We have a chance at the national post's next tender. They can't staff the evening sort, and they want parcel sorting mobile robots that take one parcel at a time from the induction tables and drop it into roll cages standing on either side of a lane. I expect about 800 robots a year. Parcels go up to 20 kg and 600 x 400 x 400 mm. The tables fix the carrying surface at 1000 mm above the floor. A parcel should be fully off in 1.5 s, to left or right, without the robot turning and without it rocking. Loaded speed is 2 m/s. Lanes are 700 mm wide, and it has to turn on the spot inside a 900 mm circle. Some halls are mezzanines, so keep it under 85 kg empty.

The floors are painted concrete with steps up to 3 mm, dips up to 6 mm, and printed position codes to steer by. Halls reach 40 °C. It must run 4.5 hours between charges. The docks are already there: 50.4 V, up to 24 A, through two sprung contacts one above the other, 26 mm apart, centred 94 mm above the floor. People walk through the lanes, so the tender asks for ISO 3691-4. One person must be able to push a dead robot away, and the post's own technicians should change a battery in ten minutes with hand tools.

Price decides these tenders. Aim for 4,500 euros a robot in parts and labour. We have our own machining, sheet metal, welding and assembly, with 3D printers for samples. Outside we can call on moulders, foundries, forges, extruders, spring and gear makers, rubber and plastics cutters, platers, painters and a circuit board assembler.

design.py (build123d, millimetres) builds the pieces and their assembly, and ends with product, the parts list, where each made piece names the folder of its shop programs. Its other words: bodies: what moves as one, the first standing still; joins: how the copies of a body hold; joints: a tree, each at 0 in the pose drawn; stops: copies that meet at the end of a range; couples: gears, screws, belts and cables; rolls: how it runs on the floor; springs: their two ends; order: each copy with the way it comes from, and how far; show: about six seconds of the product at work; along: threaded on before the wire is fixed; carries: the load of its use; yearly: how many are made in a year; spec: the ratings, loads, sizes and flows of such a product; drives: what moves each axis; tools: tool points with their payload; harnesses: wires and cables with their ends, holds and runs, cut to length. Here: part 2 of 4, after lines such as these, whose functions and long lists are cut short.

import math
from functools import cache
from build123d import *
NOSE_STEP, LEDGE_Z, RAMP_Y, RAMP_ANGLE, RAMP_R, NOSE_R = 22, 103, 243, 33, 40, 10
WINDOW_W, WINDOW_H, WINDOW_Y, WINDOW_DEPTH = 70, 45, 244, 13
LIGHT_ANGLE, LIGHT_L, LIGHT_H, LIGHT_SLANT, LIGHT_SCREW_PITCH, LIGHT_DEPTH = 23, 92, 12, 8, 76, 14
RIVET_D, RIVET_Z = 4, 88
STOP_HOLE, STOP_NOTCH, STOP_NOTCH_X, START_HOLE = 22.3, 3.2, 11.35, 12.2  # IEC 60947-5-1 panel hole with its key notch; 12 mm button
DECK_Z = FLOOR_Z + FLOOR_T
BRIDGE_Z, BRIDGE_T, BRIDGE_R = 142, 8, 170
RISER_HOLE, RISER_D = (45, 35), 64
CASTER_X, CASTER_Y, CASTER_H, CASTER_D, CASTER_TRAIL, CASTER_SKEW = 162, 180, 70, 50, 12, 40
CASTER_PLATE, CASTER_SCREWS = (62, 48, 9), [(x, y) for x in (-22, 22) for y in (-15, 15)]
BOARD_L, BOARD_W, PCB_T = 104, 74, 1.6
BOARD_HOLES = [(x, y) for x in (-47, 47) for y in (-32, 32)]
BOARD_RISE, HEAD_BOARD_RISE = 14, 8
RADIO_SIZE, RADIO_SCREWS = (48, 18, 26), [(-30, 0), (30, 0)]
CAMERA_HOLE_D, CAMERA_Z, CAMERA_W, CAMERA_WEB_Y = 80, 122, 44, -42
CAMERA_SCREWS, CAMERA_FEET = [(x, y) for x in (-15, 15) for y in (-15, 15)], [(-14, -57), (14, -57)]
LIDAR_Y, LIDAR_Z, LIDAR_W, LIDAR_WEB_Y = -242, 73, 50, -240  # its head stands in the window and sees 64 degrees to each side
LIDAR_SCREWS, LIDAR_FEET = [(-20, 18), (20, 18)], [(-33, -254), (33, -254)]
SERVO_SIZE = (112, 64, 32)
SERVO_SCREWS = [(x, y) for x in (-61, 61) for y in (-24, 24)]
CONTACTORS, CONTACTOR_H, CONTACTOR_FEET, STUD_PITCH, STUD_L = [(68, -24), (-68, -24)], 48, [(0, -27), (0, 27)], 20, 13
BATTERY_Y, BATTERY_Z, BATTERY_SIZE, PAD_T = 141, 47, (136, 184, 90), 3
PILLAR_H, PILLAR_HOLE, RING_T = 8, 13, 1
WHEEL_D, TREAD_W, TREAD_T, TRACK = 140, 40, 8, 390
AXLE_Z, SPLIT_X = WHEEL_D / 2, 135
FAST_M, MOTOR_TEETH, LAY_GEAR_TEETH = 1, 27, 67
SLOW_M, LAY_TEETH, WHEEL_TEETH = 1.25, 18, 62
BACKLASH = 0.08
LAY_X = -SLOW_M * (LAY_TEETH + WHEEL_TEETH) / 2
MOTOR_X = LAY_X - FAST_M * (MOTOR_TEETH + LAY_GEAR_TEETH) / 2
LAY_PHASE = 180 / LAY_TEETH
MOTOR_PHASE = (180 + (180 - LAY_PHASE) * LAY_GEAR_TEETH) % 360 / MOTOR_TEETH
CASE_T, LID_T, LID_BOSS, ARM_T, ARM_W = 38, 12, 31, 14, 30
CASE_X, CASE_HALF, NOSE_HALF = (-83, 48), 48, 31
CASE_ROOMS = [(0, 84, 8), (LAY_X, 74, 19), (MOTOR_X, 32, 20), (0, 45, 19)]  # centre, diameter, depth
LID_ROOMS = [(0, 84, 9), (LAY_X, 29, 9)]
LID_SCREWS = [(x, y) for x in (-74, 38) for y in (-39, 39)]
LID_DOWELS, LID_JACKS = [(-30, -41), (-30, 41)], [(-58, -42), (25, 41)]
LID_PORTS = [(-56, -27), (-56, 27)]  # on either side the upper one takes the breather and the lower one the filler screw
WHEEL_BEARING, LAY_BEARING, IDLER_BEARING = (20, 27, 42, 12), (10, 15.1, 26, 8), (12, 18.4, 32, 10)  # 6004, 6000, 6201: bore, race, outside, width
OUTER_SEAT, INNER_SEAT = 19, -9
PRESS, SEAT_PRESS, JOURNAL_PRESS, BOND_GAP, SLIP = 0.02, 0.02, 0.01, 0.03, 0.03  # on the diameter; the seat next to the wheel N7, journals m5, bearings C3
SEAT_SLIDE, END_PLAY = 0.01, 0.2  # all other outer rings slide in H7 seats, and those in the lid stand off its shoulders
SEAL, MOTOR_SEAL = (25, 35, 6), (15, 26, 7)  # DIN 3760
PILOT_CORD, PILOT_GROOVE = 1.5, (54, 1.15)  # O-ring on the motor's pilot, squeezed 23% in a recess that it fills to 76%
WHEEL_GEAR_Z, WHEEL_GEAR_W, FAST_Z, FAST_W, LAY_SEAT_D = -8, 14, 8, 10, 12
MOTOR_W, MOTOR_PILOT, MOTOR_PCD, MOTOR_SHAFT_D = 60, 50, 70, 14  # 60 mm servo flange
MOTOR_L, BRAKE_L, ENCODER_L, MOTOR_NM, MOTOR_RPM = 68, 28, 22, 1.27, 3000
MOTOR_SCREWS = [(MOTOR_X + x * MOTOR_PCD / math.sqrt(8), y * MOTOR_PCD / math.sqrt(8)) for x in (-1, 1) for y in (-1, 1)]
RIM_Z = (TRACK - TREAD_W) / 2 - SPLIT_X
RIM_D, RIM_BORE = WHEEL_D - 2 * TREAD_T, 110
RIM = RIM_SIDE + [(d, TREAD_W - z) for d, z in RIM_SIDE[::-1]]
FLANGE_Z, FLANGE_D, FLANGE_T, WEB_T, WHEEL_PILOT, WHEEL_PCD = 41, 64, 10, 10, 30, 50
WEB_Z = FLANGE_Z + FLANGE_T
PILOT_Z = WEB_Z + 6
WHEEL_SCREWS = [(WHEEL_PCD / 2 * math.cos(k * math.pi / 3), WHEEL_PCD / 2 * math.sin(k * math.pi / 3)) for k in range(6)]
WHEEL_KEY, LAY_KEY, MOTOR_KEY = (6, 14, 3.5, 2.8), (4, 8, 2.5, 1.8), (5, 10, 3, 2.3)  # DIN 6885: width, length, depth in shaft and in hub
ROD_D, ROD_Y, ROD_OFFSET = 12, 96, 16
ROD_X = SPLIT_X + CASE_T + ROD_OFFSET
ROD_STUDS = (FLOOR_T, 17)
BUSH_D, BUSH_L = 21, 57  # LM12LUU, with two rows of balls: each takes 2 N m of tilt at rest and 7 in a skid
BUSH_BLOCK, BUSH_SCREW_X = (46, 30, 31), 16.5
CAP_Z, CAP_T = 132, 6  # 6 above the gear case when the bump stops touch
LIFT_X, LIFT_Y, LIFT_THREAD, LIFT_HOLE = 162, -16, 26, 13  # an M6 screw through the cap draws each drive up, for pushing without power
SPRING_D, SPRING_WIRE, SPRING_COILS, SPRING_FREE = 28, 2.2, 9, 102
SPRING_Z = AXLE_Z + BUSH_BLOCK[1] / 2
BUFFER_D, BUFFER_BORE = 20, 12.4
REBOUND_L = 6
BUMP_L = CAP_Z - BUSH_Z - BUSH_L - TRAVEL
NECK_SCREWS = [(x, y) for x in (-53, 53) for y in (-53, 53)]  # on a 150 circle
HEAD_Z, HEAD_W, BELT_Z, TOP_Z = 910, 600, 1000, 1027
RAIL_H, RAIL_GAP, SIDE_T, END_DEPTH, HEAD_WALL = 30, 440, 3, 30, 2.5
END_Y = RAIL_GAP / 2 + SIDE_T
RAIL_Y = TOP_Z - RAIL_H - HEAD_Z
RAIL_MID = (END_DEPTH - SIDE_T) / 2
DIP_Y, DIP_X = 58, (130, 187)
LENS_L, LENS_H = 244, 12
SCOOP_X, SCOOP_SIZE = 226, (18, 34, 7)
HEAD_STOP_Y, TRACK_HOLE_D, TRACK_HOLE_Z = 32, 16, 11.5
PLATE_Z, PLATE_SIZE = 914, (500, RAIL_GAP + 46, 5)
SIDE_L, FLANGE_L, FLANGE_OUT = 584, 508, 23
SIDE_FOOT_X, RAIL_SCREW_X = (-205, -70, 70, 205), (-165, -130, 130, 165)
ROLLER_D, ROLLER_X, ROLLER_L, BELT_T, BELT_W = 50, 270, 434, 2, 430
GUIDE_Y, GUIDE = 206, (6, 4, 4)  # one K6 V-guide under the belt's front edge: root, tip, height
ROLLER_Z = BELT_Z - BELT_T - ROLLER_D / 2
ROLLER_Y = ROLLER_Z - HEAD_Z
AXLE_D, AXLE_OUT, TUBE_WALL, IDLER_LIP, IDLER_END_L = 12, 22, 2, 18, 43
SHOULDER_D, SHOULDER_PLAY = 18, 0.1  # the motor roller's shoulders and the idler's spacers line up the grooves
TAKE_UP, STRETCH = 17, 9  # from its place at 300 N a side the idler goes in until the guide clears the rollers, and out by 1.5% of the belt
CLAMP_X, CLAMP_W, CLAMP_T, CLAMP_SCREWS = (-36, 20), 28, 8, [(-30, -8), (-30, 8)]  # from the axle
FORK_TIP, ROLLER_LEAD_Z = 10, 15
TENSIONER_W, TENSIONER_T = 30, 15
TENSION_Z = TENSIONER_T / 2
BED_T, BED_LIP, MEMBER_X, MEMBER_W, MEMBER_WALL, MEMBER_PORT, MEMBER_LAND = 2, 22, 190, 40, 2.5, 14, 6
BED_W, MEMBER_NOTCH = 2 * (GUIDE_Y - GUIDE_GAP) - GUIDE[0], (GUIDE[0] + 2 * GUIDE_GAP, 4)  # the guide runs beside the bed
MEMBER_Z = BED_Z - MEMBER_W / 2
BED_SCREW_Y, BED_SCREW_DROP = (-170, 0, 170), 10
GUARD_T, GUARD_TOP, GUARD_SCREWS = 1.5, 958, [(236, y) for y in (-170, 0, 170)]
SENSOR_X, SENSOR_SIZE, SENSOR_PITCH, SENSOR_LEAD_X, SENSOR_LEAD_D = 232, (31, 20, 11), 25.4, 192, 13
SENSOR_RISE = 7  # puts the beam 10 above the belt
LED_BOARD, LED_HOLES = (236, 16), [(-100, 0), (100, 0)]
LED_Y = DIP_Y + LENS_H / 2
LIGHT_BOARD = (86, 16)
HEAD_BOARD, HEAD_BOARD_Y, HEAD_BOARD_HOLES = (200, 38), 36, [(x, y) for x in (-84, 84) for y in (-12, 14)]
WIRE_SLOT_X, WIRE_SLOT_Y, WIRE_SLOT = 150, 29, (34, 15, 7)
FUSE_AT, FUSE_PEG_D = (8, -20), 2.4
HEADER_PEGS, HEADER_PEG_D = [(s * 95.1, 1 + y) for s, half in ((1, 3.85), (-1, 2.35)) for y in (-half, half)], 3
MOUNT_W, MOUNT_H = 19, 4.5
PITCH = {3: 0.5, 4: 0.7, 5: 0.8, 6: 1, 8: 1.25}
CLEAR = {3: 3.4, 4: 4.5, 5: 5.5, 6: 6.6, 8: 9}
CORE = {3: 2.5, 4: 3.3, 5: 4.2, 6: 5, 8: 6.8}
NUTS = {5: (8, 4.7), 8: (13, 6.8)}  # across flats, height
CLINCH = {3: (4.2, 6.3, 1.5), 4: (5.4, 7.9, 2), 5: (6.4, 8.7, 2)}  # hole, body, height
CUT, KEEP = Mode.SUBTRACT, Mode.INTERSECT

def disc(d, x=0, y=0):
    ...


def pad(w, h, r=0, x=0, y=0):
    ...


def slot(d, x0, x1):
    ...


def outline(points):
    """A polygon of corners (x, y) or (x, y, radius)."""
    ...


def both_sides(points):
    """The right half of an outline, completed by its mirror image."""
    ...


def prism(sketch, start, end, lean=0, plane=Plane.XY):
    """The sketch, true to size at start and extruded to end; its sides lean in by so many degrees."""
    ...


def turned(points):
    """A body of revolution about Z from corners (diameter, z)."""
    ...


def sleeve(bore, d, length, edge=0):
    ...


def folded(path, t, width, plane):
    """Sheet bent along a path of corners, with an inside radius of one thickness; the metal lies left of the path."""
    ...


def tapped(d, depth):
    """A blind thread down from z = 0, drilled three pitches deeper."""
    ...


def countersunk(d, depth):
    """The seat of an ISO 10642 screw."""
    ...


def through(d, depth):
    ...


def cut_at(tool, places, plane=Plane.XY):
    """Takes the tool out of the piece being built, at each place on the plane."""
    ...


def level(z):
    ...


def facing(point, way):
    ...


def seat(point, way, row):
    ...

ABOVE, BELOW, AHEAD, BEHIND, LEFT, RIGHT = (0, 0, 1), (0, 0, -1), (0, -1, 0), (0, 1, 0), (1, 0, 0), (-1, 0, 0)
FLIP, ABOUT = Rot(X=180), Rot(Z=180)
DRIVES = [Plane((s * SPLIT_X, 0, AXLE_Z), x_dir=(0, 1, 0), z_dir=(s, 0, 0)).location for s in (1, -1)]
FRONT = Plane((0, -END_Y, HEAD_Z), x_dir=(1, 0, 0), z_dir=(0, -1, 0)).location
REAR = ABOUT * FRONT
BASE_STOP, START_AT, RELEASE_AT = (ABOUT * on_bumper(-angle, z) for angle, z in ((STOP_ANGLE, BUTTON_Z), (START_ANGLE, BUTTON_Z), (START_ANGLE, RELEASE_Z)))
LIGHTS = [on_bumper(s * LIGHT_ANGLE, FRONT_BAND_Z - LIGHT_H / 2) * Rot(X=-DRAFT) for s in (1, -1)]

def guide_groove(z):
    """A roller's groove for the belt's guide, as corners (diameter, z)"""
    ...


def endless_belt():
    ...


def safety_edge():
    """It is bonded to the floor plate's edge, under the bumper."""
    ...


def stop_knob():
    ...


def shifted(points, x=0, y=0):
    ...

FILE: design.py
# Drives

def gear_outline(module, teeth):
    """Involute teeth of 20 degrees, the first one on +X."""
    pitch, pressure = module * teeth / 2, math.radians(20)
    base, root, tip = pitch * math.cos(pressure), pitch - 1.25 * module, pitch + module
    involute = lambda a: math.tan(a) - a
    half = lambda r: (math.pi * module / 2 - BACKLASH) / (2 * pitch) + involute(pressure) - involute(math.acos(min(base / r, 1)))
    spot = lambda r, a: (r * math.cos(a), r * math.sin(a))
    flank = (max(base, root), pitch, tip)
    with BuildSketch() as s:
        with BuildLine():
            for k in range(teeth):
                a = 2 * math.pi * k / teeth
                for way in (-1, 1):
                    ThreePointArc(*[spot(r, a + way * half(r)) for r in flank])
                    if base > root:
                        Line(spot(root, a + way * half(root)), spot(base, a + way * half(base)))
                Line(spot(tip, a - half(tip)), spot(tip, a + half(tip)))
                Line(spot(root, a + half(root)), spot(root, a + 2 * math.pi / teeth - half(root)))
        make_face()
    return s.sketch


def keyway(shaft_d, key):
    reach = shaft_d / 2 + key[3]
    return prism(pad(reach, key[0], x=reach / 2), -20, 40)


def key_outline(key):
    with BuildSketch() as s:
        SlotOverall(key[1], key[0], rotation=90)
    return s.sketch


def key_place(shaft_d, key, z):
    return Plane.YZ.offset(shaft_d / 2 - key[2]).location * Pos(0, z)


WHEEL_KEY_AT = key_place(WHEEL_BEARING[0], WHEEL_KEY, WHEEL_GEAR_Z + WHEEL_GEAR_W / 2)
LAY_KEY_AT = key_place(LAY_SEAT_D, LAY_KEY, FAST_Z + FAST_W / 2 + 0.5)
MOTOR_KEY_AT = key_place(MOTOR_SHAFT_D, MOTOR_KEY, LID_T + FAST_Z + FAST_W / 2 - 1)


def make_motor_pinion():
    with BuildPart() as p:
        extrude(gear_outline(FAST_M, MOTOR_TEETH), FAST_W + 1)
        add(bore_with_leads(MOTOR_SHAFT_D + BOND_GAP, 0, FAST_W + 1), mode=CUT)
        add(keyway(MOTOR_SHAFT_D, MOTOR_KEY), mode=CUT)
    return p.part


def bore_with_leads(d, z0, z1):
    return turned([(0, z0), (d + 1, z0), (d, z0 + 0.5), (d, z1 - 0.5), (d + 1, z1), (0, z1)])


def make_lay_gear():
    with BuildPart() as p:
        extrude(gear_outline(FAST_M, LAY_GEAR_TEETH), FAST_W)
        add(bore_with_leads(LAY_SEAT_D, 0, FAST_W), mode=CUT)
        add(keyway(LAY_SEAT_D, LAY_KEY), mode=CUT)
    return p.part


def make_wheel_gear():
    hub = INNER_SEAT - WHEEL_GEAR_Z
    with BuildPart() as p:
        extrude(gear_outline(SLOW_M, WHEEL_TEETH), WHEEL_GEAR_W)
        extrude(disc(WHEEL_BEARING[1] - 0.5), hub)
        add(bore_with_leads(WHEEL_BEARING[0] + SLIP, hub, WHEEL_GEAR_W), mode=CUT)
        add(keyway(WHEEL_BEARING[0], WHEEL_KEY), mode=CUT)
    return p.part


def layshaft_profile(stock=0):
    journal, seat, tip = LAY_BEARING[0] + JOURNAL_PRESS + stock, LAY_SEAT_D + PRESS + stock, SLOW_M * (LAY_TEETH + 2)
    z0, z1, teeth = INNER_SEAT - LAY_BEARING[3], OUTER_SEAT + LAY_BEARING[3], WHEEL_GEAR_Z - 0.3
    return [(journal - 1, z0), (journal, z0 + 0.5), (journal, INNER_SEAT), (14, INNER_SEAT), (14, teeth), (tip, teeth), (tip, FAST_Z), (seat, FAST_Z),
            (seat, OUTER_SEAT - 0.3), (seat - 0.6, OUTER_SEAT), (journal, OUTER_SEAT), (journal, z1 - 0.5), (journal - 1, z1)]


def solid_of(profile):
    return turned([(0, profile[0][1]), *profile, (0, profile[-1][1])])


def make_layshaft():
    with BuildSketch() as gaps:
        Circle(SLOW_M * LAY_TEETH)
        add(gear_outline(SLOW_M, LAY_TEETH), mode=CUT)
    with BuildPart() as p:
        add(solid_of([(d + 1 if d > 20 else d, z) for d, z in layshaft_profile()]))
        add(prism(gaps.sketch, INNER_SEAT, OUTER_SEAT), mode=CUT)
        add(LAY_KEY_AT * prism(key_outline(LAY_KEY), 0, LAY_KEY[0]), mode=CUT)
    return p.part


def wheel_shaft_profile(stock=0):
    journal, land = WHEEL_BEARING[0] + JOURNAL_PRESS + stock, SEAL[0] + stock
    z0, shoulder, pilot = INNER_SEAT - WHEEL_BEARING[3] + 0.5, OUTER_SEAT + WHEEL_BEARING[3], WHEEL_PILOT - 0.06 + stock
    return [(journal - 1.6, z0), (journal, z0 + 0.8), (journal, shoulder), (land - 1, shoulder), (land, shoulder + 1), (land, FLANGE_Z), (FLANGE_D - 1, FLANGE_Z),
            (FLANGE_D, FLANGE_Z + 0.5), (FLANGE_D, WEB_Z - 0.5), (FLANGE_D - 1, WEB_Z), (pilot, WEB_Z), (pilot, PILOT_Z - 1), (pilot - 2, PILOT_Z)]


def make_wheel_shaft():
    with BuildPart() as p:
        add(solid_of(wheel_shaft_profile()))
        add(WHEEL_KEY_AT * prism(key_outline(WHEEL_KEY), 0, WHEEL_KEY[0]), mode=CUT)
        cut_at(FLIP * tapped(8, 17), [(0, 0)], level(wheel_shaft_profile()[0][1]))
        cut_at(tapped(4, 9), [(0, 0)], level(PILOT_Z))
        cut_at(through(6, FLANGE_T), WHEEL_SCREWS, level(WEB_Z))
    return p.part


GEAR_SPACER = (WHEEL_BEARING[0] + 0.1, 26, OUTER_SEAT - WHEEL_GEAR_Z - WHEEL_GEAR_W, 0.3)  # bore, outside, length, edge


def make_gear_spacer():
    return sleeve(*GEAR_SPACER)


def case_outline(arm=False):
    front, rear, nose, end = *CASE_X, MOTOR_X - NOSE_HALF, ROD_Y + BUSH_BLOCK[0] / 2
    half = [(nose, NOSE_HALF, 4), (front, NOSE_HALF, 8.5), (front, CASE_HALF, 8), (rear, CASE_HALF, 10)]
    half += [(rear, ARM_W / 2, 12), (end, ARM_W / 2, 4)] if arm else []
    return outline(half + [(x, -y, r) for x, y, r in half[::-1]])


BUSH_SCREWS = [(y + x, 0) for y in (-ROD_Y, ROD_Y) for x in (-BUSH_SCREW_X, BUSH_SCREW_X)]
CASE_SEATS = [(0, WHEEL_BEARING[2] - SEAT_PRESS, OUTER_SEAT, OUTER_SEAT + WHEEL_BEARING[3]),
              (LAY_X, LAY_BEARING[2] + SEAT_SLIDE, OUTER_SEAT, OUTER_SEAT + LAY_BEARING[3])]  # centre, diameter, mouth, floor
LID_SEATS = [(x, bearing[2] + SEAT_SLIDE, -INNER_SEAT, bearing[3] - INNER_SEAT + END_PLAY) for x, bearing in ((0, WHEEL_BEARING), (LAY_X, LAY_BEARING))]
LIFT_THREADS = [facing((LIFT_Y, s * CASE_HALF, LIFT_X - SPLIT_X), (0, s, 0)) for s in (-1, 1)]  # one is on top in the left drive, the other in the right
RELIEF_D, LEAD = 20, 0.5
LID_POCKET = (36, LID_BOSS - 2.5)  # blind, over the shaft's end screw: diameter, depth


def bearing_seat(d, mouth, floor):
    return turned([(0, mouth), (d + 2 * LEAD, mouth), (d, mouth + LEAD), (d, floor), (0, floor)])


def make_drive_carrier():
    with BuildPart() as p:
        extrude(case_outline(), CASE_T)
        add(prism(case_outline(arm=True), CASE_T - ARM_T, CASE_T))
        for x, d, depth in CASE_ROOMS:
            extrude(disc(d, x), depth, mode=CUT)
        for x, *seat in CASE_SEATS:
            cut_at(bearing_seat(*seat), [(x, 0)])
        extrude(disc(RELIEF_D, LAY_X), CASE_SEATS[1][3] + 1, mode=CUT)
        cut_at(FLIP * bearing_seat(SEAL[1], 0, CASE_T), [(0, 0)], level(CASE_T))
        cut_at(FLIP * tapped(5, 12), LID_SCREWS)
        cut_at(FLIP * turned([(0, 0), (5, 0), (5, -8), (4.8, -8), (4.8, -10), (0, -10.9)]), LID_DOWELS)
        cut_at(tapped(6, 11), BUSH_SCREWS[:2], level(CASE_T))
        cut_at(through(6, ARM_T), BUSH_SCREWS[2:], level(CASE_T))
        cut_at(tapped(6, LIFT_THREAD), LIFT_THREADS)
    return p.part


def lid_boss():
    big, small = 27, 16
    lean = math.asin((big - small) / -LAY_X)
    nx, ny = -math.sin(lean), math.cos(lean)
    with BuildSketch() as s:
        add([disc(2 * big), disc(2 * small, LAY_X)])
        add(outline([(big * nx, big * ny), (LAY_X + small * nx, small * ny), (LAY_X + small * nx, -small * ny), (big * nx, -big * ny)]))
    return s.sketch


def make_gear_lid():
    """Z runs inward from the joint face. Two M5 threads jack it off its sealant."""
    with BuildPart() as p:
        extrude(case_outline(), LID_T)
        extrude(lid_boss(), LID_BOSS)
        for x, d, depth in LID_ROOMS:
            extrude(disc(d, x), depth, mode=CUT)
        for x, *seat in LID_SEATS:
            cut_at(bearing_seat(*seat), [(x, 0)])
        extrude(disc(RELIEF_D, LAY_X), LID_SEATS[1][3] + 1, mode=CUT)
        extrude(disc(LID_POCKET[0]), LID_POCKET[1], mode=CUT)
        extrude(disc(MOTOR_PILOT, MOTOR_X), LID_T, mode=CUT)
        cut_at(through(CLEAR[5], LID_T), LID_SCREWS, level(LID_T))
        cut_at(through(5.03, LID_T), LID_DOWELS, level(LID_T))
        cut_at(through(5, LID_T), MOTOR_SCREWS + LID_JACKS, level(LID_T))
        cut_at(through(6, LID_T), LID_PORTS, level(LID_T))
        cut_at(through(*PILOT_GROOVE), [(MOTOR_X, 0)], level(LID_T))
    return p.part


HUB_WEB = (WEB_Z - RIM_Z, WEB_Z - RIM_Z + WEB_T)


def hub_face(depth):
    """One side's dish, from the rim to the pilot bore; z is measured down from that side."""
    return [(RIM_BORE + 1.6, 0), (RIM_BORE, -0.8), (RIM_BORE, -depth, 3), (WHEEL_PILOT + 2, -depth), (WHEEL_PILOT, -depth - 1)]


def make_wheel_hub():
    inner = [(q[0], -q[1], *q[2:]) for q in hub_face(HUB_WEB[0])]
    outer = [(q[0], TREAD_W + q[1], *q[2:]) for q in hub_face(TREAD_W - HUB_WEB[1])]
    with BuildPart() as p:
        add(turned([*inner, *outer[::-1], *RIM[::-1]]))
        cut_at(through(CLEAR[6], WEB_T), WHEEL_SCREWS, level(HUB_WEB[1]))
    return p.part


def make_bush_block():
    w, h, t = BUSH_BLOCK
    with BuildPart() as p:
        add(prism(pad(w, t, 1, y=t / 2), -h / 2, h / 2, plane=Plane.XZ))
        cut_at(bore_with_leads(BUSH_D + BOND_GAP, -h / 2, h / 2), [(0, ROD_OFFSET)], Plane.XZ)
        cut_at(through(CLEAR[6], t), [(-BUSH_SCREW_X, 0), (BUSH_SCREW_X, 0)], level(t))
    return p.part


def rod_end(stud):
    """An M8 stud with its relief, down from its tip."""
    return [(6.2, 0), (8, -0.9), (8, 3 - stud), (6.2, 3 - stud), (6.2, -stud), (ROD_D - 1, -stud), (ROD_D, -stud - 0.5)]


def make_guide_rod():
    """Of ground h6 shaft; it is tightened by two nuts locked on its upper stud."""
    low, high = ROD_STUDS
    with BuildPart() as p:
        add(solid_of([(d, -low - z) for d, z in rod_end(low)] + [(d, CAP_Z - DECK_Z + high + z) for d, z in rod_end(high)[::-1]]))
    return p.part


def make_suspension_spring():
    return sleeve(SPRING_D - 2 * SPRING_WIRE, SPRING_D, CAP_Z - SPRING_Z)


def make_bump_stop():
    return sleeve(BUFFER_BORE, BUFFER_D, BUMP_L)


def make_rebound_stop():
    return sleeve(BUFFER_BORE, BUFFER_D, REBOUND_L)


def make_suspension_cap():
    """It ties both rods, passes inboard of the wheel, and is widened where the lift screw bears."""
    half = [(-43, 30, 10), (-31, 50, 10), (-31, ROD_Y + 17, 10), (16, ROD_Y + 17, 14), (16, ROD_Y - 17, 14), (-17, ROD_Y - 17, 8)]
    with BuildPart() as p:
        extrude(outline(half + [(x, -y, r) for x, y, r in half[::-1]]), CAP_T)
        cut_at(through(8.5, CAP_T), [(0, -ROD_Y), (0, ROD_Y)], level(CAP_T))
        cut_at(through(7.5, CAP_T), [(LIFT_X - ROD_X, s * LIFT_Y) for s in (-1, 1)], level(CAP_T))
    return p.part


# Conveyor

FLANGE_Y = END_Y + RAIL_MID
FOOT_Y = PLATE_Z + PLATE_SIZE[2] - HEAD_Z
SIDE_FEET = [(x, s * FLANGE_Y) for s in (-1, 1) for x in SIDE_FOOT_X]
MEMBER_SCREWS = [(s * MEMBER_X + x, MEMBER_Z - HEAD_Z) for s in (-1, 1) for x in (-MEMBER_PORT, MEMBER_PORT)]
WEB_NUTS = [(s * x, y) for s in (-1, 1) for x, y in [*shifted(CLAMP_SCREWS, ROLLER_X, ROLLER_Y), (SCOOP_X, ROLLER_Y)]]
SENSOR_SCREW_X = [s * SENSOR_X + x * SENSOR_PITCH / 2 for s in (-1, 1) for x in (-1, 1)]
TOP_FLANGE = Pos(0, RAIL_Y, RAIL_MID) * Rot(X=-90)
FOOT_FLANGE_AT = Pos(0, FOOT_Y + SIDE_T, RAIL_MID) * Rot(X=-90)
BED_SCREWS = [facing((s * (MEMBER_X + MEMBER_W / 2 + BED_T), y, -BED_SCREW_DROP), (s, 0, 0)) for s in (1, -1) for y in BED_SCREW_Y]
NEAR_AXLE, FAR_AXLE = Pos(ROLLER_X, ROLLER_Y), Pos(-ROLLER_X, ROLLER_Y) * ABOUT
CLAMPS, TENSIONERS = [FRONT * NEAR_AXLE, REAR * FAR_AXLE], [FRONT * FAR_AXLE, REAR * NEAR_AXLE]
CLAMP_BODIES = [CLAMPS[0], Pos(0, 2 * END_Y + CLAMP_T) * CLAMPS[0]]  # both set screws on top


def make_head_plate():
    w, length, t = PLATE_SIZE
    with BuildPart() as p:
        extrude(pad(w, length, 6), t)
        cut_at(through(RISER_D, t), [(0, 0)], level(t))
        cut_at(through(CLEAR[8], t), NECK_SCREWS, level(t))
        cut_at(FLIP * countersunk(5, t), SIDE_FEET)
        cut_at(prism(pad(9, 24, 4), 0, t), [(x, s * (FLANGE_Y + 7.5)) for x in RAIL_SCREW_X for s in (-1, 1)])  # ways for the driver
        cut_at(through(4, t), [(s * x, y) for s in (-1, 1) for x, y in GUARD_SCREWS], level(t))
    return p.part

def make_side_plate():
    ear = [(FLANGE_L / 2 + 8, FOOT_Y + 9), (SIDE_L / 2, FOOT_Y + 39, 6), (SIDE_L / 2, RAIL_Y - 9, 4)]
    with BuildPart() as p:
        add(folded([(FOOT_Y, FLANGE_OUT), (FOOT_Y, -SIDE_T), (RAIL_Y, -SIDE_T), (RAIL_Y, FLANGE_OUT)], SIDE_T, FLANGE_L, Plane.YZ))
        add(prism(outline(both_sides(ear)), 0, -SIDE_T))
        cut_at(prism(slot(AXLE_D + 0.3, -TAKE_UP, ROLLER_D), 0, -SIDE_T), [NEAR_AXLE, FAR_AXLE])
        cut_at(prism(pad(*WIRE_SLOT), 0, -SIDE_T), [(s * WIRE_SLOT_X, WIRE_SLOT_Y) for s in (-1, 1)])
        cut_at(through(CLEAR[6], SIDE_T), MEMBER_SCREWS)
        cut_at(through(CLINCH[4][0], SIDE_T), WEB_NUTS)
        cut_at(through(CLINCH[3][0], SIDE_T), shifted(LED_HOLES, y=LED_Y) + shifted(HEAD_BOARD_HOLES, y=HEAD_BOARD_Y))
        for d, row in ((CLEAR[4], RAIL_SCREW_X), (CLINCH[3][0], SENSOR_SCREW_X), (SENSOR_LEAD_D, (-SENSOR_LEAD_X, SENSOR_LEAD_X))):
            cut_at(through(d, SIDE_T), [TOP_FLANGE * Pos(x, 0) for x in row])
        for d, row in ((CLINCH[5][0], SIDE_FOOT_X), (8.5, RAIL_SCREW_X)):
            cut_at(through(d, SIDE_T), [FOOT_FLANGE_AT * Pos(x, 0) for x in row])
    return p.part


def member_section():
    with BuildSketch() as s:
        RectangleRounded(MEMBER_W, MEMBER_W, 3)
        RectangleRounded(MEMBER_W - 2 * MEMBER_WALL, MEMBER_W - 2 * MEMBER_WALL, 1, mode=CUT)
        add(pad(MEMBER_LAND - 1, 11, x=(MEMBER_W - MEMBER_LAND - 1) / 2, y=MEMBER_W / 2 - BED_SCREW_DROP - 1.5))  # land for the bed's screws
        with Locations((-MEMBER_PORT, 0), (MEMBER_PORT, 0)):
            Circle(5.7)
            Circle(CORE[6] / 2, mode=CUT)
    return s.sketch


def make_cross_member():
    with BuildPart() as p:
        extrude(member_section(), RAIL_GAP / 2, both=True)
        for z in (RAIL_GAP / 2, 16 - RAIL_GAP / 2):
            cut_at(through(6, 16), [(-MEMBER_PORT, 0), (MEMBER_PORT, 0)], level(z))
        cut_at(through(4, MEMBER_LAND), [(MEMBER_W / 2 - BED_SCREW_DROP, y) for y in BED_SCREW_Y], Plane.YZ.offset(MEMBER_W / 2))
        with Locations([(0, MEMBER_W / 2, z) for z in (-GUIDE_Y, GUIDE_Y)]):
            Box(MEMBER_W, 2 * MEMBER_NOTCH[1], MEMBER_NOTCH[0], mode=CUT)
    return p.part


def make_slider_bed():
    half = MEMBER_X + MEMBER_W / 2
    with BuildPart() as p:
        add(folded([(-half, -BED_LIP), (-half, 0), (half, 0), (half, -BED_LIP)], BED_T, BED_W, Plane.XZ))
        cut_at(through(CLEAR[4], BED_T), BED_SCREWS)
    return p.part


TUBE_L, TUBE_BORE = ROLLER_L - 2 * IDLER_LIP, ROLLER_D - 2 * TUBE_WALL
TUBE_SEAT = [(TUBE_BORE + 1.6, 0), (TUBE_BORE + 0.6, 0.5), (TUBE_BORE + 0.6, IDLER_END_L - IDLER_LIP + 2), (TUBE_BORE, IDLER_END_L - IDLER_LIP + 2.5)]


def make_idler_tube():
    with BuildPart() as p:
        add(turned([(ROLLER_D, 0), *TUBE_SEAT, *[(d, TUBE_L - z) for d, z in TUBE_SEAT[::-1]], (ROLLER_D, TUBE_L)]))
    return p.part


IDLER_PLUG = TUBE_SEAT[1][0] + 0.05  # steel in steel over 23: 12 MPa, of which the belt's pull takes 1.3 off the edge
IDLER_OUTSIDE = [(IDLER_PLUG - 2, -IDLER_END_L), (IDLER_PLUG, 2 - IDLER_END_L), (IDLER_PLUG, -IDLER_LIP), (ROLLER_D, -IDLER_LIP), (ROLLER_D, 0)]
IDLER_GROOVE = guide_groove(GUIDE_Y - ROLLER_L / 2)
IDLER_INSIDE = [(IDLER_BEARING[2] + 1, 0), (IDLER_BEARING[2] - SEAT_PRESS, -0.5), (IDLER_BEARING[2] - SEAT_PRESS, -IDLER_BEARING[3]), (26, -IDLER_BEARING[3])]
IDLER_HOLLOW = [(26, -IDLER_LIP - 2), (38, -IDLER_LIP - 2), (38, -IDLER_END_L)]
IDLER_SPACER = (AXLE_D + 0.2, SHOULDER_D, (RAIL_GAP - ROLLER_L) / 2 - SHOULDER_PLAY, 0.2)


def make_idler_end():
    """Both ends are grooved, so that the idler goes in either way round."""
    with BuildPart() as p:
        add(turned(IDLER_OUTSIDE + IDLER_INSIDE + IDLER_HOLLOW))
        add(turned(IDLER_GROOVE), mode=CUT)
    return p.part


def make_idler_spacer():
    return sleeve(*IDLER_SPACER)


def make_idler_axle():
    with BuildPart() as p:
        Cylinder((AXLE_D - SLIP) / 2, 2 * (END_Y + AXLE_OUT))
        cut_at(through(5, AXLE_D), [(0, s * (END_Y + TENSION_Z)) for s in (-1, 1)], Plane.YZ.offset(AXLE_D / 2))
    return p.part


def tension_slot():
    return slot(AXLE_D + 0.3, -TAKE_UP, STRETCH)


def make_tensioner():
    """A closed block; the screw pulls the axle along its middle plane."""
    with BuildPart() as p:
        extrude(pad(CLAMP_X[1] - CLAMP_X[0], TENSIONER_W, x=sum(CLAMP_X) / 2), TENSIONER_T)
        extrude(tension_slot(), TENSIONER_T, mode=CUT)
        cut_at(through(CLEAR[4], TENSIONER_T), CLAMP_SCREWS, level(TENSIONER_T))
        cut_at(through(CLEAR[5], CLAMP_X[1]), [(0, TENSION_Z)], Plane.YZ.offset(CLAMP_X[1]))
    return p.part


def make_axle_clamp():
    """A fork: it goes on across the axle, behind the roller's lead, and the belt pulls the axle into its root."""
    with BuildPart() as p:
        extrude(pad(FORK_TIP - CLAMP_X[0], CLAMP_W, 3, (FORK_TIP + CLAMP_X[0]) / 2), CLAMP_T)
        extrude(slot(AXLE_D + 0.2, 0, 2 * FORK_TIP), CLAMP_T, mode=CUT)
        cut_at(through(CLEAR[4], CLAMP_T), CLAMP_SCREWS, level(CLAMP_T))
        cut_at(through(5, CLAMP_W / 2), [facing((0, CLAMP_W / 2, CLAMP_T / 2), (0, 1, 0))])
    return p.part


LENS_SECTION = [(DIP_Y + y, END_DEPTH - HEAD_WALL + z) for y, z in ((-7, -2), (3, -2), (3, 0), (LENS_H, 0), (LENS_H, 2.8), (0.2, 2.8), (0.2, 0), (-7, 0))]


def make_head_lens():
    with BuildPart() as p:
        extrude(Plane.YZ * outline(LENS_SECTION), LENS_L / 2, both=True)
    return p.part


# Circuit boards

def bare_board(size, holes, d=3.2, pegs=(), peg_d=0):
    with BuildPart() as p:
        with BuildSketch():
            RectangleRounded(*size, 2)
            with Locations(holes):
                Circle(d / 2, mode=CUT)
            for peg in pegs:
                add(disc(peg_d, *peg), mode=CUT)
        extrude(amount=PCB_T)
    return p.part


LIGHT_HOLES = [(-LIGHT_SCREW_PITCH / 2, 0), (LIGHT_SCREW_PITCH / 2, 0)]
LIGHT_BOARDS = [light * Pos(0, 0, -LIGHT_DEPTH - PCB_T) * turn for light, turn in zip(LIGHTS, (Rot(), ABOUT))]
HEAD_BOARD_Z = HEAD_BOARD_RISE - SIDE_T


def make_power_board():
    return bare_board((BOARD_L, BOARD_W), BOARD_HOLES, pegs=[FUSE_AT], peg_d=FUSE_PEG_D)


def make_controller_board():
    return bare_board((BOARD_L, BOARD_W), BOARD_HOLES)


def make_head_board():
    return bare_board(HEAD_BOARD, HEAD_BOARD_HOLES, pegs=HEADER_PEGS, peg_d=HEADER_PEG_D)


def make_head_light_board():
    return bare_board(LED_BOARD, LED_HOLES)


def make_base_light_board():
    return bare_board(LIGHT_BOARD, LIGHT_HOLES, 2.4)


# Bought parts

@cache
def standard(name):
    """A screw, nut, pin or O-ring, by its designation."""
    kind, size = name.split()[:2]
    d, length = ([float(v) for v in size.lstrip("M").split("x")] + [0])[:2]
    shank = [(0, -length), (d - 1, -length), (d, 0.5 - length)]
    key, top = 0, 0
    with BuildPart() as p:
        if kind == "ISO4762":
            head, key, top = *{3: (5.5, 2.5), 4: (7, 3), 5: (8.5, 4), 6: (10, 5), 8: (13, 6)}[d], d
            add(turned([*shank, (d, 0), (head, 0), (head, 0.9 * d), (0.9 * head, d), (0, d)]))
        elif kind == "ISO7380":
            head, key, top = *{3: (5.7, 2), 4: (7.6, 2.5), 5: (9.5, 3), 6: (10.5, 4), 8: (14, 5)}[d], 0.55 * d
            add(turned([*shank, (d, 0), (head, 0), (head, 0.15 * top), (0.85 * head, 0.55 * top), (0.5 * head, top), (0, top)]))
        elif kind == "ISO10642":
            key = {5: 3, 8: 5}[d]
            add(turned([*shank, (d, -0.62 * d), (2.24 * d, 0), (0, 0)]))
        elif kind == "ISO4026":
            key = d / 2
            add(turned([*shank, (d, 0), (0, 0)]))
        elif kind == "TAPPING":
            add(turned([(0, -length), (0.2 * d, -length), (d, 0.8 * d - length), (d, 0), (1.9 * d, 0), (1.9 * d, 0.48 * d), (1.25 * d, 0.83 * d), (0, 0.83 * d)]))
        elif kind == "ISO2338":
            add(solid_of([(d - 1, 0), (d, 0.5), (d, length - 0.5), (d - 1, length)]))
        elif kind == "ROD":
            add(turned([*shank, (d, 0), (0, 0)]))
        elif kind == "STANDOFF":
            add(sleeve(d, CLINCH[d][0], length))
        elif kind == "CLINCH":
            hole, body, height = CLINCH[d]
            add(turned([(d, -0.9), (hole, -0.9), (hole, 0), (body, 0), (body, height), (d, height)]))
        elif kind == "ORING":
            Torus((d + length) / 2, length / 2)
        elif kind == "ISO7093":
            add(sleeve(d + 0.4, 3 * d, 2))
        else:
            flats, height = NUTS[d]
            with BuildSketch():
                RegularPolygon(flats / 2, 6, major_radius=False)
                Circle(d / 2, mode=CUT)
            extrude(amount=height)
            if kind == "ISO7040":
                add(turned([(d, height), (12.2, height), (10.4, 9.2), (d, 9.2)]))
        if key:
            with BuildSketch(level(top)):
                RegularPolygon(key / 2, 6, major_radius=False)
            extrude(amount=-0.4 * d, mode=CUT)
    return p.part


def hex_pillar():
    with BuildPart() as p:
        with BuildSketch():
            RegularPolygon(4, 6, major_radius=False)
            Circle(2.5, mode=CUT)
        extrude(amount=PILLAR_H)
    return p.part


def breather():
    """Its bore leads through a membrane under the cap to the vents in the flats."""
    with BuildPart() as p:
        with BuildSketch():
            RegularPolygon(5, 6, major_radius=False)
        extrude(amount=7)
        add(solid_of([(5, -8), (6, -7.5), (6, 0)]))
        add([prism(disc(2.5), -8, 5.5), prism(disc(1.5, 0, 4), -6, 6, plane=Plane.XZ)], mode=CUT)
    return p.part


def push_rivet():
    return solid_of([(RIVET_D - 1, -9), (RIVET_D + 0.8, -6), (RIVET_D + 0.8, -5.5), (RIVET_D, -5.5), (RIVET_D, 0), (8, 0), (8, 0.6), (5, 1.5)])


FUSE_ARM, FUSE_DROP = 14, 22


def dock_fuse():
    with BuildPart() as p:
        with BuildSketch():
            add([disc(9), pad(FUSE_ARM, 5, x=-FUSE_ARM / 2)])
            Circle(5.3 / 2, mode=CUT)
        extrude(amount=RING_T)
        add(prism(disc(6, -FUSE_ARM), RING_T, -FUSE_DROP))
    return p.part


def inner_ring(bearing):
    return sleeve(bearing[0], bearing[1], bearing[3], 0.3)


def outer_ring(bearing):
    return sleeve(bearing[1] + 0.1, bearing[2], bearing[3], 0.3)


def parallel_key(key):
    return prism(key_outline(key), 0, key[0])


def shaft_seal(bore, d, w):
    return turned([(d, 0), (d, w), (bore + 2, w), (bore, 2.5), (bore, 1.5), (bore + 3, 1), (bore + 4, w - 1.5), (d - 3, w - 1.5), (d - 3, 0)])


def motor_section():
    with BuildSketch() as s:
        Rectangle(MOTOR_W, MOTOR_W)
        with GridLocations(MOTOR_W, MOTOR_W, 2, 2):
            RectangleRounded(21, 21, 5, mode=CUT)
    return s.sketch


OUTLET_Y, POWER_OUTLET_Z, ENCODER_OUTLET_Z = 35, 58, MOTOR_L + BRAKE_L + 9


def motor_stator():
    """Z runs back from the flange."""
    with BuildPart() as p:
        extrude(pad(MOTOR_W, MOTOR_W, 4), 8)
        extrude(motor_section(), MOTOR_L)
        extrude(disc(MOTOR_PILOT - 0.04), -3)
        add(prism(pad(20, 12, 2, y=OUTLET_Y), POWER_OUTLET_Z - 9, POWER_OUTLET_Z + 9))
        add(solid_of([(15.1, -3), (15.1, 10), (31, 10), (31, MOTOR_L - 8), (10.1, MOTOR_L - 8), (10.1, MOTOR_L)]), mode=CUT)
        add(prism(disc(MOTOR_SEAL[1]), -3, MOTOR_SEAL[2] - 3), mode=CUT)
        cut_at(through(CLEAR[5], 8), shifted(MOTOR_SCREWS, -MOTOR_X), level(8))
    return p.part


def motor_rotor():
    """Z runs forward from the flange; it carries the magnets, the brake disc and the encoder disc."""
    brake, code = -MOTOR_L - 4, -MOTOR_L - BRAKE_L - 6
    with BuildPart() as p:
        add(solid_of([(30, code - 1), (30, code), (10, code), (10, brake - 3), (42, brake - 3), (42, brake), (10, brake), (10, 8.1 - MOTOR_L), (30, 8.1 - MOTOR_L),
                      (30, -10.1), (15, -10.1), (15, 4), (MOTOR_SHAFT_D, 4), (MOTOR_SHAFT_D, 29.5), (MOTOR_SHAFT_D - 1, 30)]))
        add(MOTOR_KEY_AT * parallel_key(MOTOR_KEY), mode=CUT)
    return p.part


def motor_brake():
    with BuildPart() as p:
        extrude(motor_section(), BRAKE_L)
        add(solid_of([(44, 0), (44, 7.2), (12, 7.2), (12, BRAKE_L)]), mode=CUT)
    return p.part


def motor_encoder():
    with BuildPart() as p:
        extrude(motor_section(), ENCODER_L)
        add(prism(pad(20, 12, 2, y=OUTLET_Y), 2, 16))
        extrude(disc(44), ENCODER_L - 8, mode=CUT)
    return p.part


def caster_plate():
    with BuildPart() as p:
        add(prism(pad(*CASTER_PLATE), CASTER_H - 7, CASTER_H))
        add(solid_of([(30, 56), (30, 59), (16, 59), (16, CASTER_H - 7)]))
        cut_at(through(6, 7), CASTER_SCREWS, level(CASTER_H))
    return p.part


def caster_fork():
    axle = (CASTER_TRAIL, CASTER_D / 2)
    with BuildPart() as p:
        add(prism(disc(46), 53, CASTER_H - 7.1))
        add(solid_of([(30.1, 55.9), (30.1, 59.1), (16.1, 59.1), (16.1, CASTER_H)]), mode=CUT)
        add(prism(outline([(-18, 53), (axle[0] - 7, 15, 8), (axle[0] + 11, 15, 8), (20, 53)]), -5, 5, plane=Plane.YZ))
        add(prism(disc(8.1, *axle), -5, 5, plane=Plane.YZ), mode=CUT)
    return p.part


def caster_wheels():
    half = [(8, 5.2), (20, 5.2), (20, 6), (CASTER_D, 6, 2), (CASTER_D, 21, 3), (34, 21), (32, 18), (14, 18), (14, 21)]
    return solid_of([(q[0], -q[1], *q[2:]) for q in half[::-1]] + half)


def roller_shell():
    with BuildPart() as p:
        Cylinder(ROLLER_D / 2, ROLLER_L)
        Cylinder(AXLE_D / 2 + 0.05, ROLLER_L, mode=CUT)
        Cylinder(ROLLER_D / 2 - TUBE_WALL, ROLLER_L - 40, mode=CUT)
        add(turned(guide_groove(GUIDE_Y)), mode=CUT)
    return p.part


def roller_stator():
    end, collar = END_Y + AXLE_OUT, ROLLER_L / 2 - 20.1
    with BuildPart() as p:
        add(solid_of([(AXLE_D, -end), (AXLE_D, -collar), (44, -collar), (44, 60), (20, 60), (20, collar), (AXLE_D, collar), (AXLE_D, end)]))
        add([prism(disc(SHOULDER_D), s * (ROLLER_L / 2 + 0.2), s * (RAIL_GAP / 2 - SHOULDER_PLAY)) for s in (-1, 1)])
        add(prism(disc(6), -end, -collar), mode=CUT)  # the lead's way, and its window
        add(prism(disc(6, 0, -END_Y - ROLLER_LEAD_Z), 0, AXLE_D, plane=Plane.XZ), mode=CUT)
        cut_at(prism(pad(AXLE_D, 4), 0, AXLE_OUT + 1), [(0, AXLE_D / 2 + 1, z) for z in (END_Y, -end - 1)])
    return p.part


SOCKET_H = 4
PACK_SIDE = BATTERY_SIZE[0] / 2 - 1  # the sockets are sunk into the sides, behind the bridge, where a hand reaches them
BATTERY_SOCKETS = {"output": (seat((PACK_SIDE, 78, 72), LEFT, AHEAD), 20, 12), "data": (seat((PACK_SIDE, 52, 76), LEFT, AHEAD), 12, 8),
                   "charge": (seat((-PACK_SIDE, 42, 68), RIGHT, AHEAD), 26, 15)}  # mouth, length, width
CAMERA_SOCKET = seat((-CAMERA_W / 2 - 2, 0, -17), RIGHT, AHEAD)
LIDAR_SOCKET = seat((-LIDAR_W / 2 - 2, -4, 13), RIGHT, AHEAD)
RADIO_SOCKET = seat((0, RADIO_SIZE[1] / 2 + 2, 18), BEHIND, LEFT)


def socket_body(mouth, length=9, width=6):
    return mouth * prism(pad(length, width, 1), 0, -SOCKET_H)


def tie_mount():
    """The bundle lies along X; its tie passes under the bridge."""
    with BuildPart() as p:
        extrude(pad(MOUNT_W, MOUNT_W, 2), 1)
        extrude(pad(10, 5), MOUNT_H)
        add(prism(pad(6, 5), 1, 3.5), mode=CUT)
    return p.part


def grommet(t, w, h=None, r=None):
    """Lines a round hole or a slot in a sheet that lies from z = 0 to t."""
    shape = lambda grow: pad(w + 2 * grow, h + 2 * grow, r + grow) if h else disc(w + 2 * grow)
    with BuildPart() as p:
        add([prism(shape(1.2), -1.2, 0), prism(shape(0), 0, t), prism(shape(1.2), t, t + 1.2)])
        add(prism(shape(-1.5), -1.2, t + 1.2), mode=CUT)
    return p.part


def battery():
    w, length, h = BATTERY_SIZE
    with BuildPart() as p:
        add(prism(pad(w, h, 4, y=h / 2), -length / 2, length / 2, plane=Plane.XZ))
        chamfer(p.edges().group_by(Axis.Y)[0], 2)
        add(prism(pad(70, 16, 4, y=length / 2 - 18), h, h - 10), mode=CUT)  # finger grip
        add([mouth * prism(pad(a, b, 1), 0, SOCKET_H) for mouth, a, b in BATTERY_SOCKETS.values()], mode=CUT)
    return p.part


SERVO_SOCKETS = {"supply": (10, 22, 18, 11), "control": (-17, 22, 29, 8), "left power": (45, -20, 16, 12), "right power": (-45, -20, 16, 12),
                 "left encoder": (38, 4, 20, 7), "right encoder": (-38, 4, 20, 7)}  # x, y, length, width


def servo_drive():
    w, length, h = SERVO_SIZE
    with BuildPart() as p:
        extrude(pad(w + 22, length, 3), 3)
        extrude(pad(w, length, 3), h)
        for x, y, a, b in SERVO_SOCKETS.values():
            extrude(pad(a, b, 1, x, y), h + SOCKET_H)
        cut_at(through(CLEAR[4], 3), SERVO_SCREWS, level(3))
    return p.part


def contactor():
    with BuildPart() as p:
        extrude(pad(20, 66, 8), 4)
        add(solid_of([(40, 0), (40, CONTACTOR_H - 3), (38, CONTACTOR_H - 2)]))
        with GridLocations(STUD_PITCH, 0, 2, 1):
            add(solid_of([(11, CONTACTOR_H - 2), (11, CONTACTOR_H), (5, CONTACTOR_H), (5, CONTACTOR_H + STUD_L)]))
        cut_at(through(CLEAR[4], 4), CONTACTOR_FEET, level(4))
    return p.part


def camera():
    with BuildPart() as p:
        extrude(pad(CAMERA_W, CAMERA_W, 4), -34)
        add(solid_of([(16, -44), (24, -44), (24, -38), (36, -38), (40, -44), (66, -44), (66, -34)]))
        add(socket_body(CAMERA_SOCKET))
        cut_at(through(3, 8), CAMERA_SCREWS)
    return p.part


def lidar():
    with BuildPart() as p:
        extrude(pad(LIDAR_W, LIDAR_W, 4), 26)
        add(solid_of([(44, 26), (40, 60), (42, 60), (42, 66, 3)]))
        add(socket_body(LIDAR_SOCKET, 17))
        cut_at(through(3, 8), LIDAR_SCREWS, level(8))
    return p.part


def radio():
    w, length, h = RADIO_SIZE
    with BuildPart() as p:
        extrude(pad(w + 24, length, 4), 2)
        extrude(pad(w, length, 3), h)
        with GridLocations(28, 0, 2, 1):
            add(solid_of([(9, h), (9, h + 10), (7, h + 34, 2)]))
        add(socket_body(RADIO_SOCKET))
        cut_at(through(CLEAR[4], 2), RADIO_SCREWS, level(2))
    return p.part


def parcel_sensor():
    with BuildPart() as p:
        extrude(pad(*SENSOR_SIZE[:2], 1), SENSOR_SIZE[2])
        cut_at(through(3.2, SENSOR_SIZE[2]), [(-SENSOR_PITCH / 2, 0), (SENSOR_PITCH / 2, 0)], level(SENSOR_SIZE[2]))
    return p.part


def stop_button():
    with BuildPart() as p:
        add(turned([(0, -25), (21, -25), (21, -12), (22, -12), (22, 0), (29, 0), (28, 7), (16, 7), (16, -2), (0, -2)]))
        extrude(disc(STOP_NOTCH - 0.4, STOP_NOTCH_X), -2)
    return p.part


def start_button():
    return solid_of([(11, -22), (11, -10), (12, -10), (12, 0), (15, 0), (14, 2), (10, 2), (10, 3, 0.5)])


def thread(d, start, end, male=False, pitch=None):
    return {"male": male, "d": d, "pitch": pitch or PITCH[d], "from": start, "to": end}


def tapped_holes(d, points, z0, z1):
    return [thread(d, (x, y, z0), (x, y, z1)) for x, y in points]


STEEL, ALLOY, SHEET_ALLOY, GEAR_STEEL = "mild steel S235", "aluminium 6061-T6", "aluminium 5052-H32", "case-hardening steel 16MnCr5"
BLACK, GREY, SILVER, PALE, BLUE = "#17181a", "#8a8d90 paint", "#b9bbbd paint", "#c9d0d3 plastic", "#8f8cff plastic"
MADE = {  # material, finish
    "Floor plate": (STEEL, GREY), "Caster tower": (STEEL, GREY), "Frame post": (STEEL, GREY), "Column bridge": (STEEL, "zinc steel"),
    "Board tray": (STEEL, "zinc steel"), "Camera bracket": (STEEL, "zinc steel"), "Lidar bracket": (STEEL, "zinc steel"), "Battery strap": (STEEL, "zinc steel"),
    "Battery shelf": (STEEL, "zinc steel"), "Battery pad": ("rubber EPDM", "black rubber"), "Battery cushion": ("rubber EPDM", "black rubber"),
    "Rear panel": (STEEL, "black paint"), "Charge block": ("phenolic laminate", "black plastic"), "Charge contact": ("copper", "nickel"),
    "Drive carrier": (ALLOY, "aluminium"), "Gear lid": (ALLOY, "aluminium"), "Motor pinion": (GEAR_STEEL, "steel"), "Lay gear": (GEAR_STEEL, "steel"),
    "Wheel gear": (GEAR_STEEL, "steel"), "Layshaft": (GEAR_STEEL, "steel"), "Wheel shaft": ("steel C45", "steel"), "Gear spacer": ("free-cutting steel 11SMnPb30", "steel"),
    "Wheel hub": (ALLOY, "aluminium"), "Tyre": ("TPU", "black rubber"), "Hub cap": ("ABS", f"{BLACK} plastic"), "Bush block": (ALLOY, "aluminium"),
    "Guide rod": ("hardened shaft steel", "steel"), "Suspension spring": ("spring steel", "blackened steel"), "Bump stop": ("TPU", "#c8902c plastic"),
    "Rebound stop": ("TPU", "#c8902c plastic"), "Suspension cap": (STEEL, "zinc steel"),
    "Front cover": ("PC-ABS", SILVER), "Rear cover": ("PC-ABS", SILVER), "Front bumper": ("PC-ABS", f"{BLACK} plastic"), "Rear bumper": ("PC-ABS", f"{BLACK} plastic"),
    "Top panel": ("ABS", "#45423f plastic"), "Window surround": ("PC", f"{BLACK} plastic"), "Base lens": ("PC", BLUE),
    "Column shaft": ("aluminium 6063-T6", f"{BLACK} paint"), "Lower flare": ("aluminium A356", f"{BLACK} paint"), "Upper flare": ("aluminium A356", f"{BLACK} paint"),
    "Column strip": ("acrylic", "#55565c plastic"),
    "Head plate": (SHEET_ALLOY, f"{BLACK} paint"), "Side plate": (SHEET_ALLOY, f"{BLACK} paint"), "Cross member": ("aluminium 6063-T6", "aluminium"),
    "Slider bed": ("stainless steel 304", "stainless steel"), "Idler tube": (STEEL, "zinc steel"), "Idler end": ("free-cutting steel 11SMnPb30", "blackened steel"),
    "Idler spacer": ("acetal (POM)", "black plastic"), "Idler axle": ("steel C45", "blackened steel"), "Tensioner": (ALLOY, "aluminium"), "Axle clamp": (STEEL, "zinc steel"),
    "Edge guard": (STEEL, SILVER), "Head front cover": ("PC-ABS", PALE), "Head rear cover": ("PC-ABS", PALE), "Top rail": ("ABS", f"{BLACK} plastic"),
    "Head lens": ("PC", BLUE),
    "Power board": ("FR4", "green plastic"), "Controller board": ("FR4", "green plastic"), "Head board": ("FR4", "green plastic"),
    "Head light board": ("FR4", "white plastic"), "Base light board": ("FR4", "white plastic"),
}
FASTENERS = {
    "Caster screw": "ISO4762 M6x12", "Tray screw": "ISO4762 M6x14", "Bridge screw": "ISO10642 M8x20", "Bridge dowel": "ISO2338 6x16", "Cap nut": "ISO7040 M8",
    "Lid screw": "ISO4762 M5x20", "Lid dowel": "ISO2338 5x16", "Motor screw": "ISO4762 M5x18", "Bush screw": "ISO4762 M6x40", "Wheel screw": "ISO4762 M6x20",
    "Shaft screw": "ISO7380 M8x16", "Shaft washer": "ISO7093 M8 large washer", "Deck screw": "ISO7380 M4x10", "Bumper screw": "ISO7380 M4x10",
    "Cover screw": "ISO7380 M4x10", "Hub cap screw": "ISO7380 M4x10", "Camera screw": "ISO7380 M3x8", "Lidar screw": "ISO7380 M3x8", "Radio screw": "ISO7380 M4x6",
    "Strap screw": "ISO7380 M5x10", "Shelf screw": "ISO7380 M4x10", "Hatch screw": "ISO4762 M4x12", "Filler screw": "ISO4762 M6x10",
    "Block screw": "ISO4762 M4x16", "Contact screw": "ISO7380 M5x10", "Stud nut": "ISO4032 M5",
    "Tray standoff": f"STANDOFF M3x{BOARD_RISE}", "Head standoff": f"STANDOFF M3x{HEAD_BOARD_RISE}", "Board screw": "ISO7380 M3x6", "Head board screw": "ISO7380 M3x6",
    "Light screw": "TAPPING 2.2x6.5", "Window screw": "TAPPING 2.9x9.5", "Rail screw": "TAPPING 3.5x16",
    "Column screw": "ISO4762 M8x30", "Foot screw": "ISO10642 M8x20", "Neck screw": "ISO7380 M8x16",
    "Member screw": "ISO4762 M6x16", "Bed screw": "ISO7380 M4x8", "Clamp screw": "ISO4762 M4x14", "Tensioner screw": "ISO4762 M4x20", "Set screw": "ISO4026 M5x10",
    "Tension screw": "ISO4762 M5x35", "Side screw": "ISO10642 M5x12", "Guard screw": "ISO7380 M4x8", "Sensor screw": "ISO4762 M3x16",
    "End screw": "ISO7380 M4x30", "Web nut": "CLINCH M4", "Foot nut": "CLINCH M5", "Sensor standoff": f"STANDOFF M3x{SIDE_T + SENSOR_RISE}",
    "Contact stud": "ROD M5x20", "Terminal nut": "ISO4032 M5", "Lift screw": "ISO7380 M6x40", "Pilot O-ring": f"ORING {MOTOR_PILOT}x{PILOT_CORD}",
}
MOTOR = "servo motor 48 V 400 W 3000 rpm 1.27 Nm, 60 flange, with shaft seal, 24 V spring brake and 2500-line encoder"
CASTER = "twin-wheel swivel caster 50 mm, 80 kg, conductive wheels"
ROLLER = "motor roller 50 x 434, rubber-lagged with a K6 groove, shouldered hollow axle, brushless 48 V 120 W, 2.5 Nm at 380 rpm, planetary gearbox 8:1, Hall sensors"
STOP = "emergency stop button 22 mm, one-piece short body 25 deep, 2 NC, 24 V 2 A, with socket and nut"
START, RELEASE = (f"push button 12 mm, {kind}, 24 V 1 A, with leads and nut" for kind in ("momentary, 2 NO", "latching, 1 NO"))
LIDAR = "2D safety lidar 10 m, 24 V 3.6 W, RS-485, two self-testing PNP outputs (OSSD), relay monitor input, three field-select inputs"
UNITS = {  # shape, designation, material, finish, grams, threads
    "Motor stator": (motor_stator, MOTOR, "aluminium", "black paint", 750, []),
    "Motor rotor": (motor_rotor, MOTOR, "steel", "steel", 380, []),
    "Motor brake": (motor_brake, MOTOR, "steel", "blackened steel", 420, []),
    "Motor encoder": (motor_encoder, MOTOR, "PA6", "black plastic", 70, []),
    "Motor seal": (lambda: shaft_seal(*MOTOR_SEAL), MOTOR, "rubber NBR", "black rubber", 4, []),
    "Shaft seal": (lambda: shaft_seal(*SEAL), "shaft seal DIN 3760 25x35x6", "rubber NBR", "black rubber", 5, []),
    "Breather": (breather, "breather plug M6 with oil-repellent membrane", "brass", "brass", 6, [thread(6, (0, 0, 0), (0, 0, -8), True)]),
    "Wheel key": (lambda: parallel_key(WHEEL_KEY), "parallel key DIN 6885 A 6x6x14", "steel", "steel", 4, []),
    "Lay key": (lambda: parallel_key(LAY_KEY), "parallel key DIN 6885 A 4x4x8", "steel", "steel", 1, []),
    "Motor key": (lambda: parallel_key(MOTOR_KEY), "parallel key DIN 6885 A 5x5x10", "steel", "steel", 2, []),
    "Ball bush": (lambda: sleeve(ROD_D + 0.04, BUSH_D, BUSH_L, 0.5), "long linear ball bearing LM12LUU", "steel", "steel", 80, []),
    "Caster plate": (caster_plate, CASTER, "steel", "zinc steel", 175, tapped_holes(6, CASTER_SCREWS, CASTER_H, CASTER_H - 7)),
    "Caster fork": (caster_fork, CASTER, "steel", "zinc steel", 170, []),
    "Caster wheel": (caster_wheels, CASTER, "PA6", "dark grey plastic", 110, []),
    "Roller shell": (roller_shell, ROLLER, "steel", "zinc steel", 1300, []),
    "Roller stator": (roller_stator, ROLLER, "steel", "steel", 1900, []),
    "Belt": (endless_belt, "endless conveyor belt, antistatic PVC on polyester, 430 x 1235 x 2, with one notched K6 V-guide", "PVC", "#333435 plastic", 1230, []),
    "Battery": (battery, "lithium battery pack 50.4 V 12 Ah with BMS protection, thermistor and CAN, output limited to 20 A, charge port with 30 A fuse", "ABS", "#27496d plastic", 5000, []),
    "Servo drive": (servo_drive, "dual servo drive 24-60 V, 2 x 10 A (30 A peak), CANopen, 24-60 V logic input, two-channel SS1 and STO, two speed-limit inputs, 24 V brake outputs with release input",
                    "aluminium", "dark grey paint", 450, []),
    "Contactor": (contactor, "DC contactor 72 V 50 A, coil 24 V 2 W", "PA6", "black plastic", 120,
                  [thread(5, (x, 0, CONTACTOR_H), (x, 0, CONTACTOR_H + STUD_L), True) for x in (-STUD_PITCH / 2, STUD_PITCH / 2)]),
    "Floor camera": (camera, "code-reading camera with ring light, 24 V 3 W, RS-485", "aluminium", "black paint", 190, tapped_holes(3, CAMERA_SCREWS, 0, -7)),
    "Lidar": (lidar, LIDAR, "PC", "#0c1a22 plastic", 130, tapped_holes(3, LIDAR_SCREWS, 0, 7)),
    "Radio": (radio, "Wi-Fi 802.11 a/b/g/n serial client with two stub antennas, 5 V 1.5 W", "ABS", "grey plastic", 60, []),
    "Parcel sensor": (parcel_sensor, "diffuse photoelectric sensor 24 V 0.5 W, NPN, with lead", "PBT-GF30", "black plastic", 20, []),
    "Safety edge": (safety_edge, "safety edge switch 15 x 12, hollow, 8 of travel, 2 NC, 24 V 1 A, self-adhesive, with lead", "rubber EPDM", "black rubber", 70, []),
    "Stop button": (stop_button, STOP, "PA6", "black plastic", 20, [thread(22, (0, 0, 0), (0, 0, -12), True, 1)]),
    "Stop knob": (stop_knob, STOP, "PA6", "#c0202c plastic", 10, []),
    "Bridge grommet": (lambda: grommet(BRIDGE_T, RISER_D), "rubber grommet 64 x 8", "rubber EPDM", "black rubber", 6, []),
    "Plate grommet": (lambda: grommet(PLATE_SIZE[2], RISER_D), "rubber grommet 64 x 5", "rubber EPDM", "black rubber", 4, []),
    "Slot grommet": (lambda: grommet(SIDE_T, *WIRE_SLOT), "oval rubber grommet 34 x 15 x 3", "rubber EPDM", "black rubber", 1, []),
    "Sensor grommet": (lambda: grommet(SIDE_T, SENSOR_LEAD_D), "rubber grommet 13 x 3", "rubber EPDM", "black rubber", 0.5, []),
    "Tie mount": (tie_mount, "self-adhesive cable tie mount 19 x 19", "PA6", "white plastic", 1, []),
    "Stop nut": (lambda: sleeve(22, 28, 4), "panel nut M22x1", "PA6", "black plastic", 2, [thread(22, (0, 0, 0), (0, 0, 4), False, 1)]),
    "Start button": (start_button, START, "PA6", "white plastic", 8, [thread(12, (0, 0, 0), (0, 0, -10), True, 0.75)]),
    "Release button": (start_button, RELEASE, "PA6", "black plastic", 8, [thread(12, (0, 0, 0), (0, 0, -10), True, 0.75)]),
    "Contact nut": (hex_pillar, "brass hexagon spacer nut M5 x 8", "brass", "brass", 2.5, [thread(5, (0, 0, 0), (0, 0, PILLAR_H))]),
    "Dock fuse": (dock_fuse, "in-line fuse 2 A 125 V DC on an angled M5 ring terminal, with lead", "brass", "nickel", 3, []),
    "Nose rivet": (push_rivet, "removable nylon push rivet 4 x 9", "PA6", "grey plastic", 0.2, []),
    "Start nut": (lambda: sleeve(12, 16, 3), "panel nut M12x0.75", "PA6", "black plastic", 1, [thread(12, (0, 0, 0), (0, 0, 3), False, 0.75)]),
}

BEARINGS = {"Wheel bearing": ("6004 2RS C3", WHEEL_BEARING), "Lay bearing": ("6000 2RS C3", LAY_BEARING), "Idler bearing": ("6201 2RS C3", IDLER_BEARING)}


def folder(name):
    return name.lower().replace(" ", "_")


@cache
def piece(name):
    if name in MADE:
        return globals()["make_" + folder(name)]()
    if name in FASTENERS:
        return standard(FASTENERS[name])
    if name in UNITS:
        return UNITS[name][0]()
    bearing, ring = name.rsplit(" ", 1)
    return {"inner": inner_ring, "outer": outer_ring}[ring](BEARINGS[bearing][1])


def at(name, frames=(Pos(),), points=((0, 0),), z=0, turn=Rot()):
    """Copies of a piece at each point of each frame."""
    return [frame * Pos(x, y, z) * turn * piece(name) for frame in frames for x, y in points]


BOTH_WAYS = [Rot(), ABOUT]
LIDS = [drive * FLIP for drive in DRIVES]
LAYSHAFTS = [drive * Pos(LAY_X, 0) * Rot(Z=LAY_PHASE) for drive in DRIVES]
ROTORS = [drive * Pos(MOTOR_X, 0, -LID_T) * Rot(Z=MOTOR_PHASE) for drive in DRIVES]
MOTORS = [Plane((s * (SPLIT_X - LID_T), MOTOR_X, AXLE_Z), x_dir=(0, -s, 0), z_dir=(-s, 0, 0)).location for s in (1, -1)]
WHEEL_SEATS = [drive * Pos(0, 0, z) for drive in DRIVES for z in (OUTER_SEAT, INNER_SEAT - WHEEL_BEARING[3])]
LAY_SEATS = [drive * Pos(LAY_X, 0, z) for drive in DRIVES for z in (OUTER_SEAT, INNER_SEAT - LAY_BEARING[3])]
MOTOR_ROLLER, IDLER = (Pos(s * ROLLER_X, 0, ROLLER_Z) * Rot(X=90) for s in (1, -1))
IDLER_ENDS = [IDLER * turn * Pos(0, 0, ROLLER_L / 2) for turn in (Rot(), FLIP)]
STOPS = [BASE_STOP, FRONT * Pos(0, HEAD_STOP_Y, END_DEPTH)]
WINDOW = Pos(0, -WINDOW_Y, LEDGE_Z) * Rot(X=90)
HEAD_POSTS = [FRONT * Pos(x, y + LED_Y) for x, y in LED_HOLES] + [REAR * Pos(*q) for q in shifted(LED_HOLES, y=LED_Y) + shifted(HEAD_BOARD_HOLES, y=HEAD_BOARD_Y)]
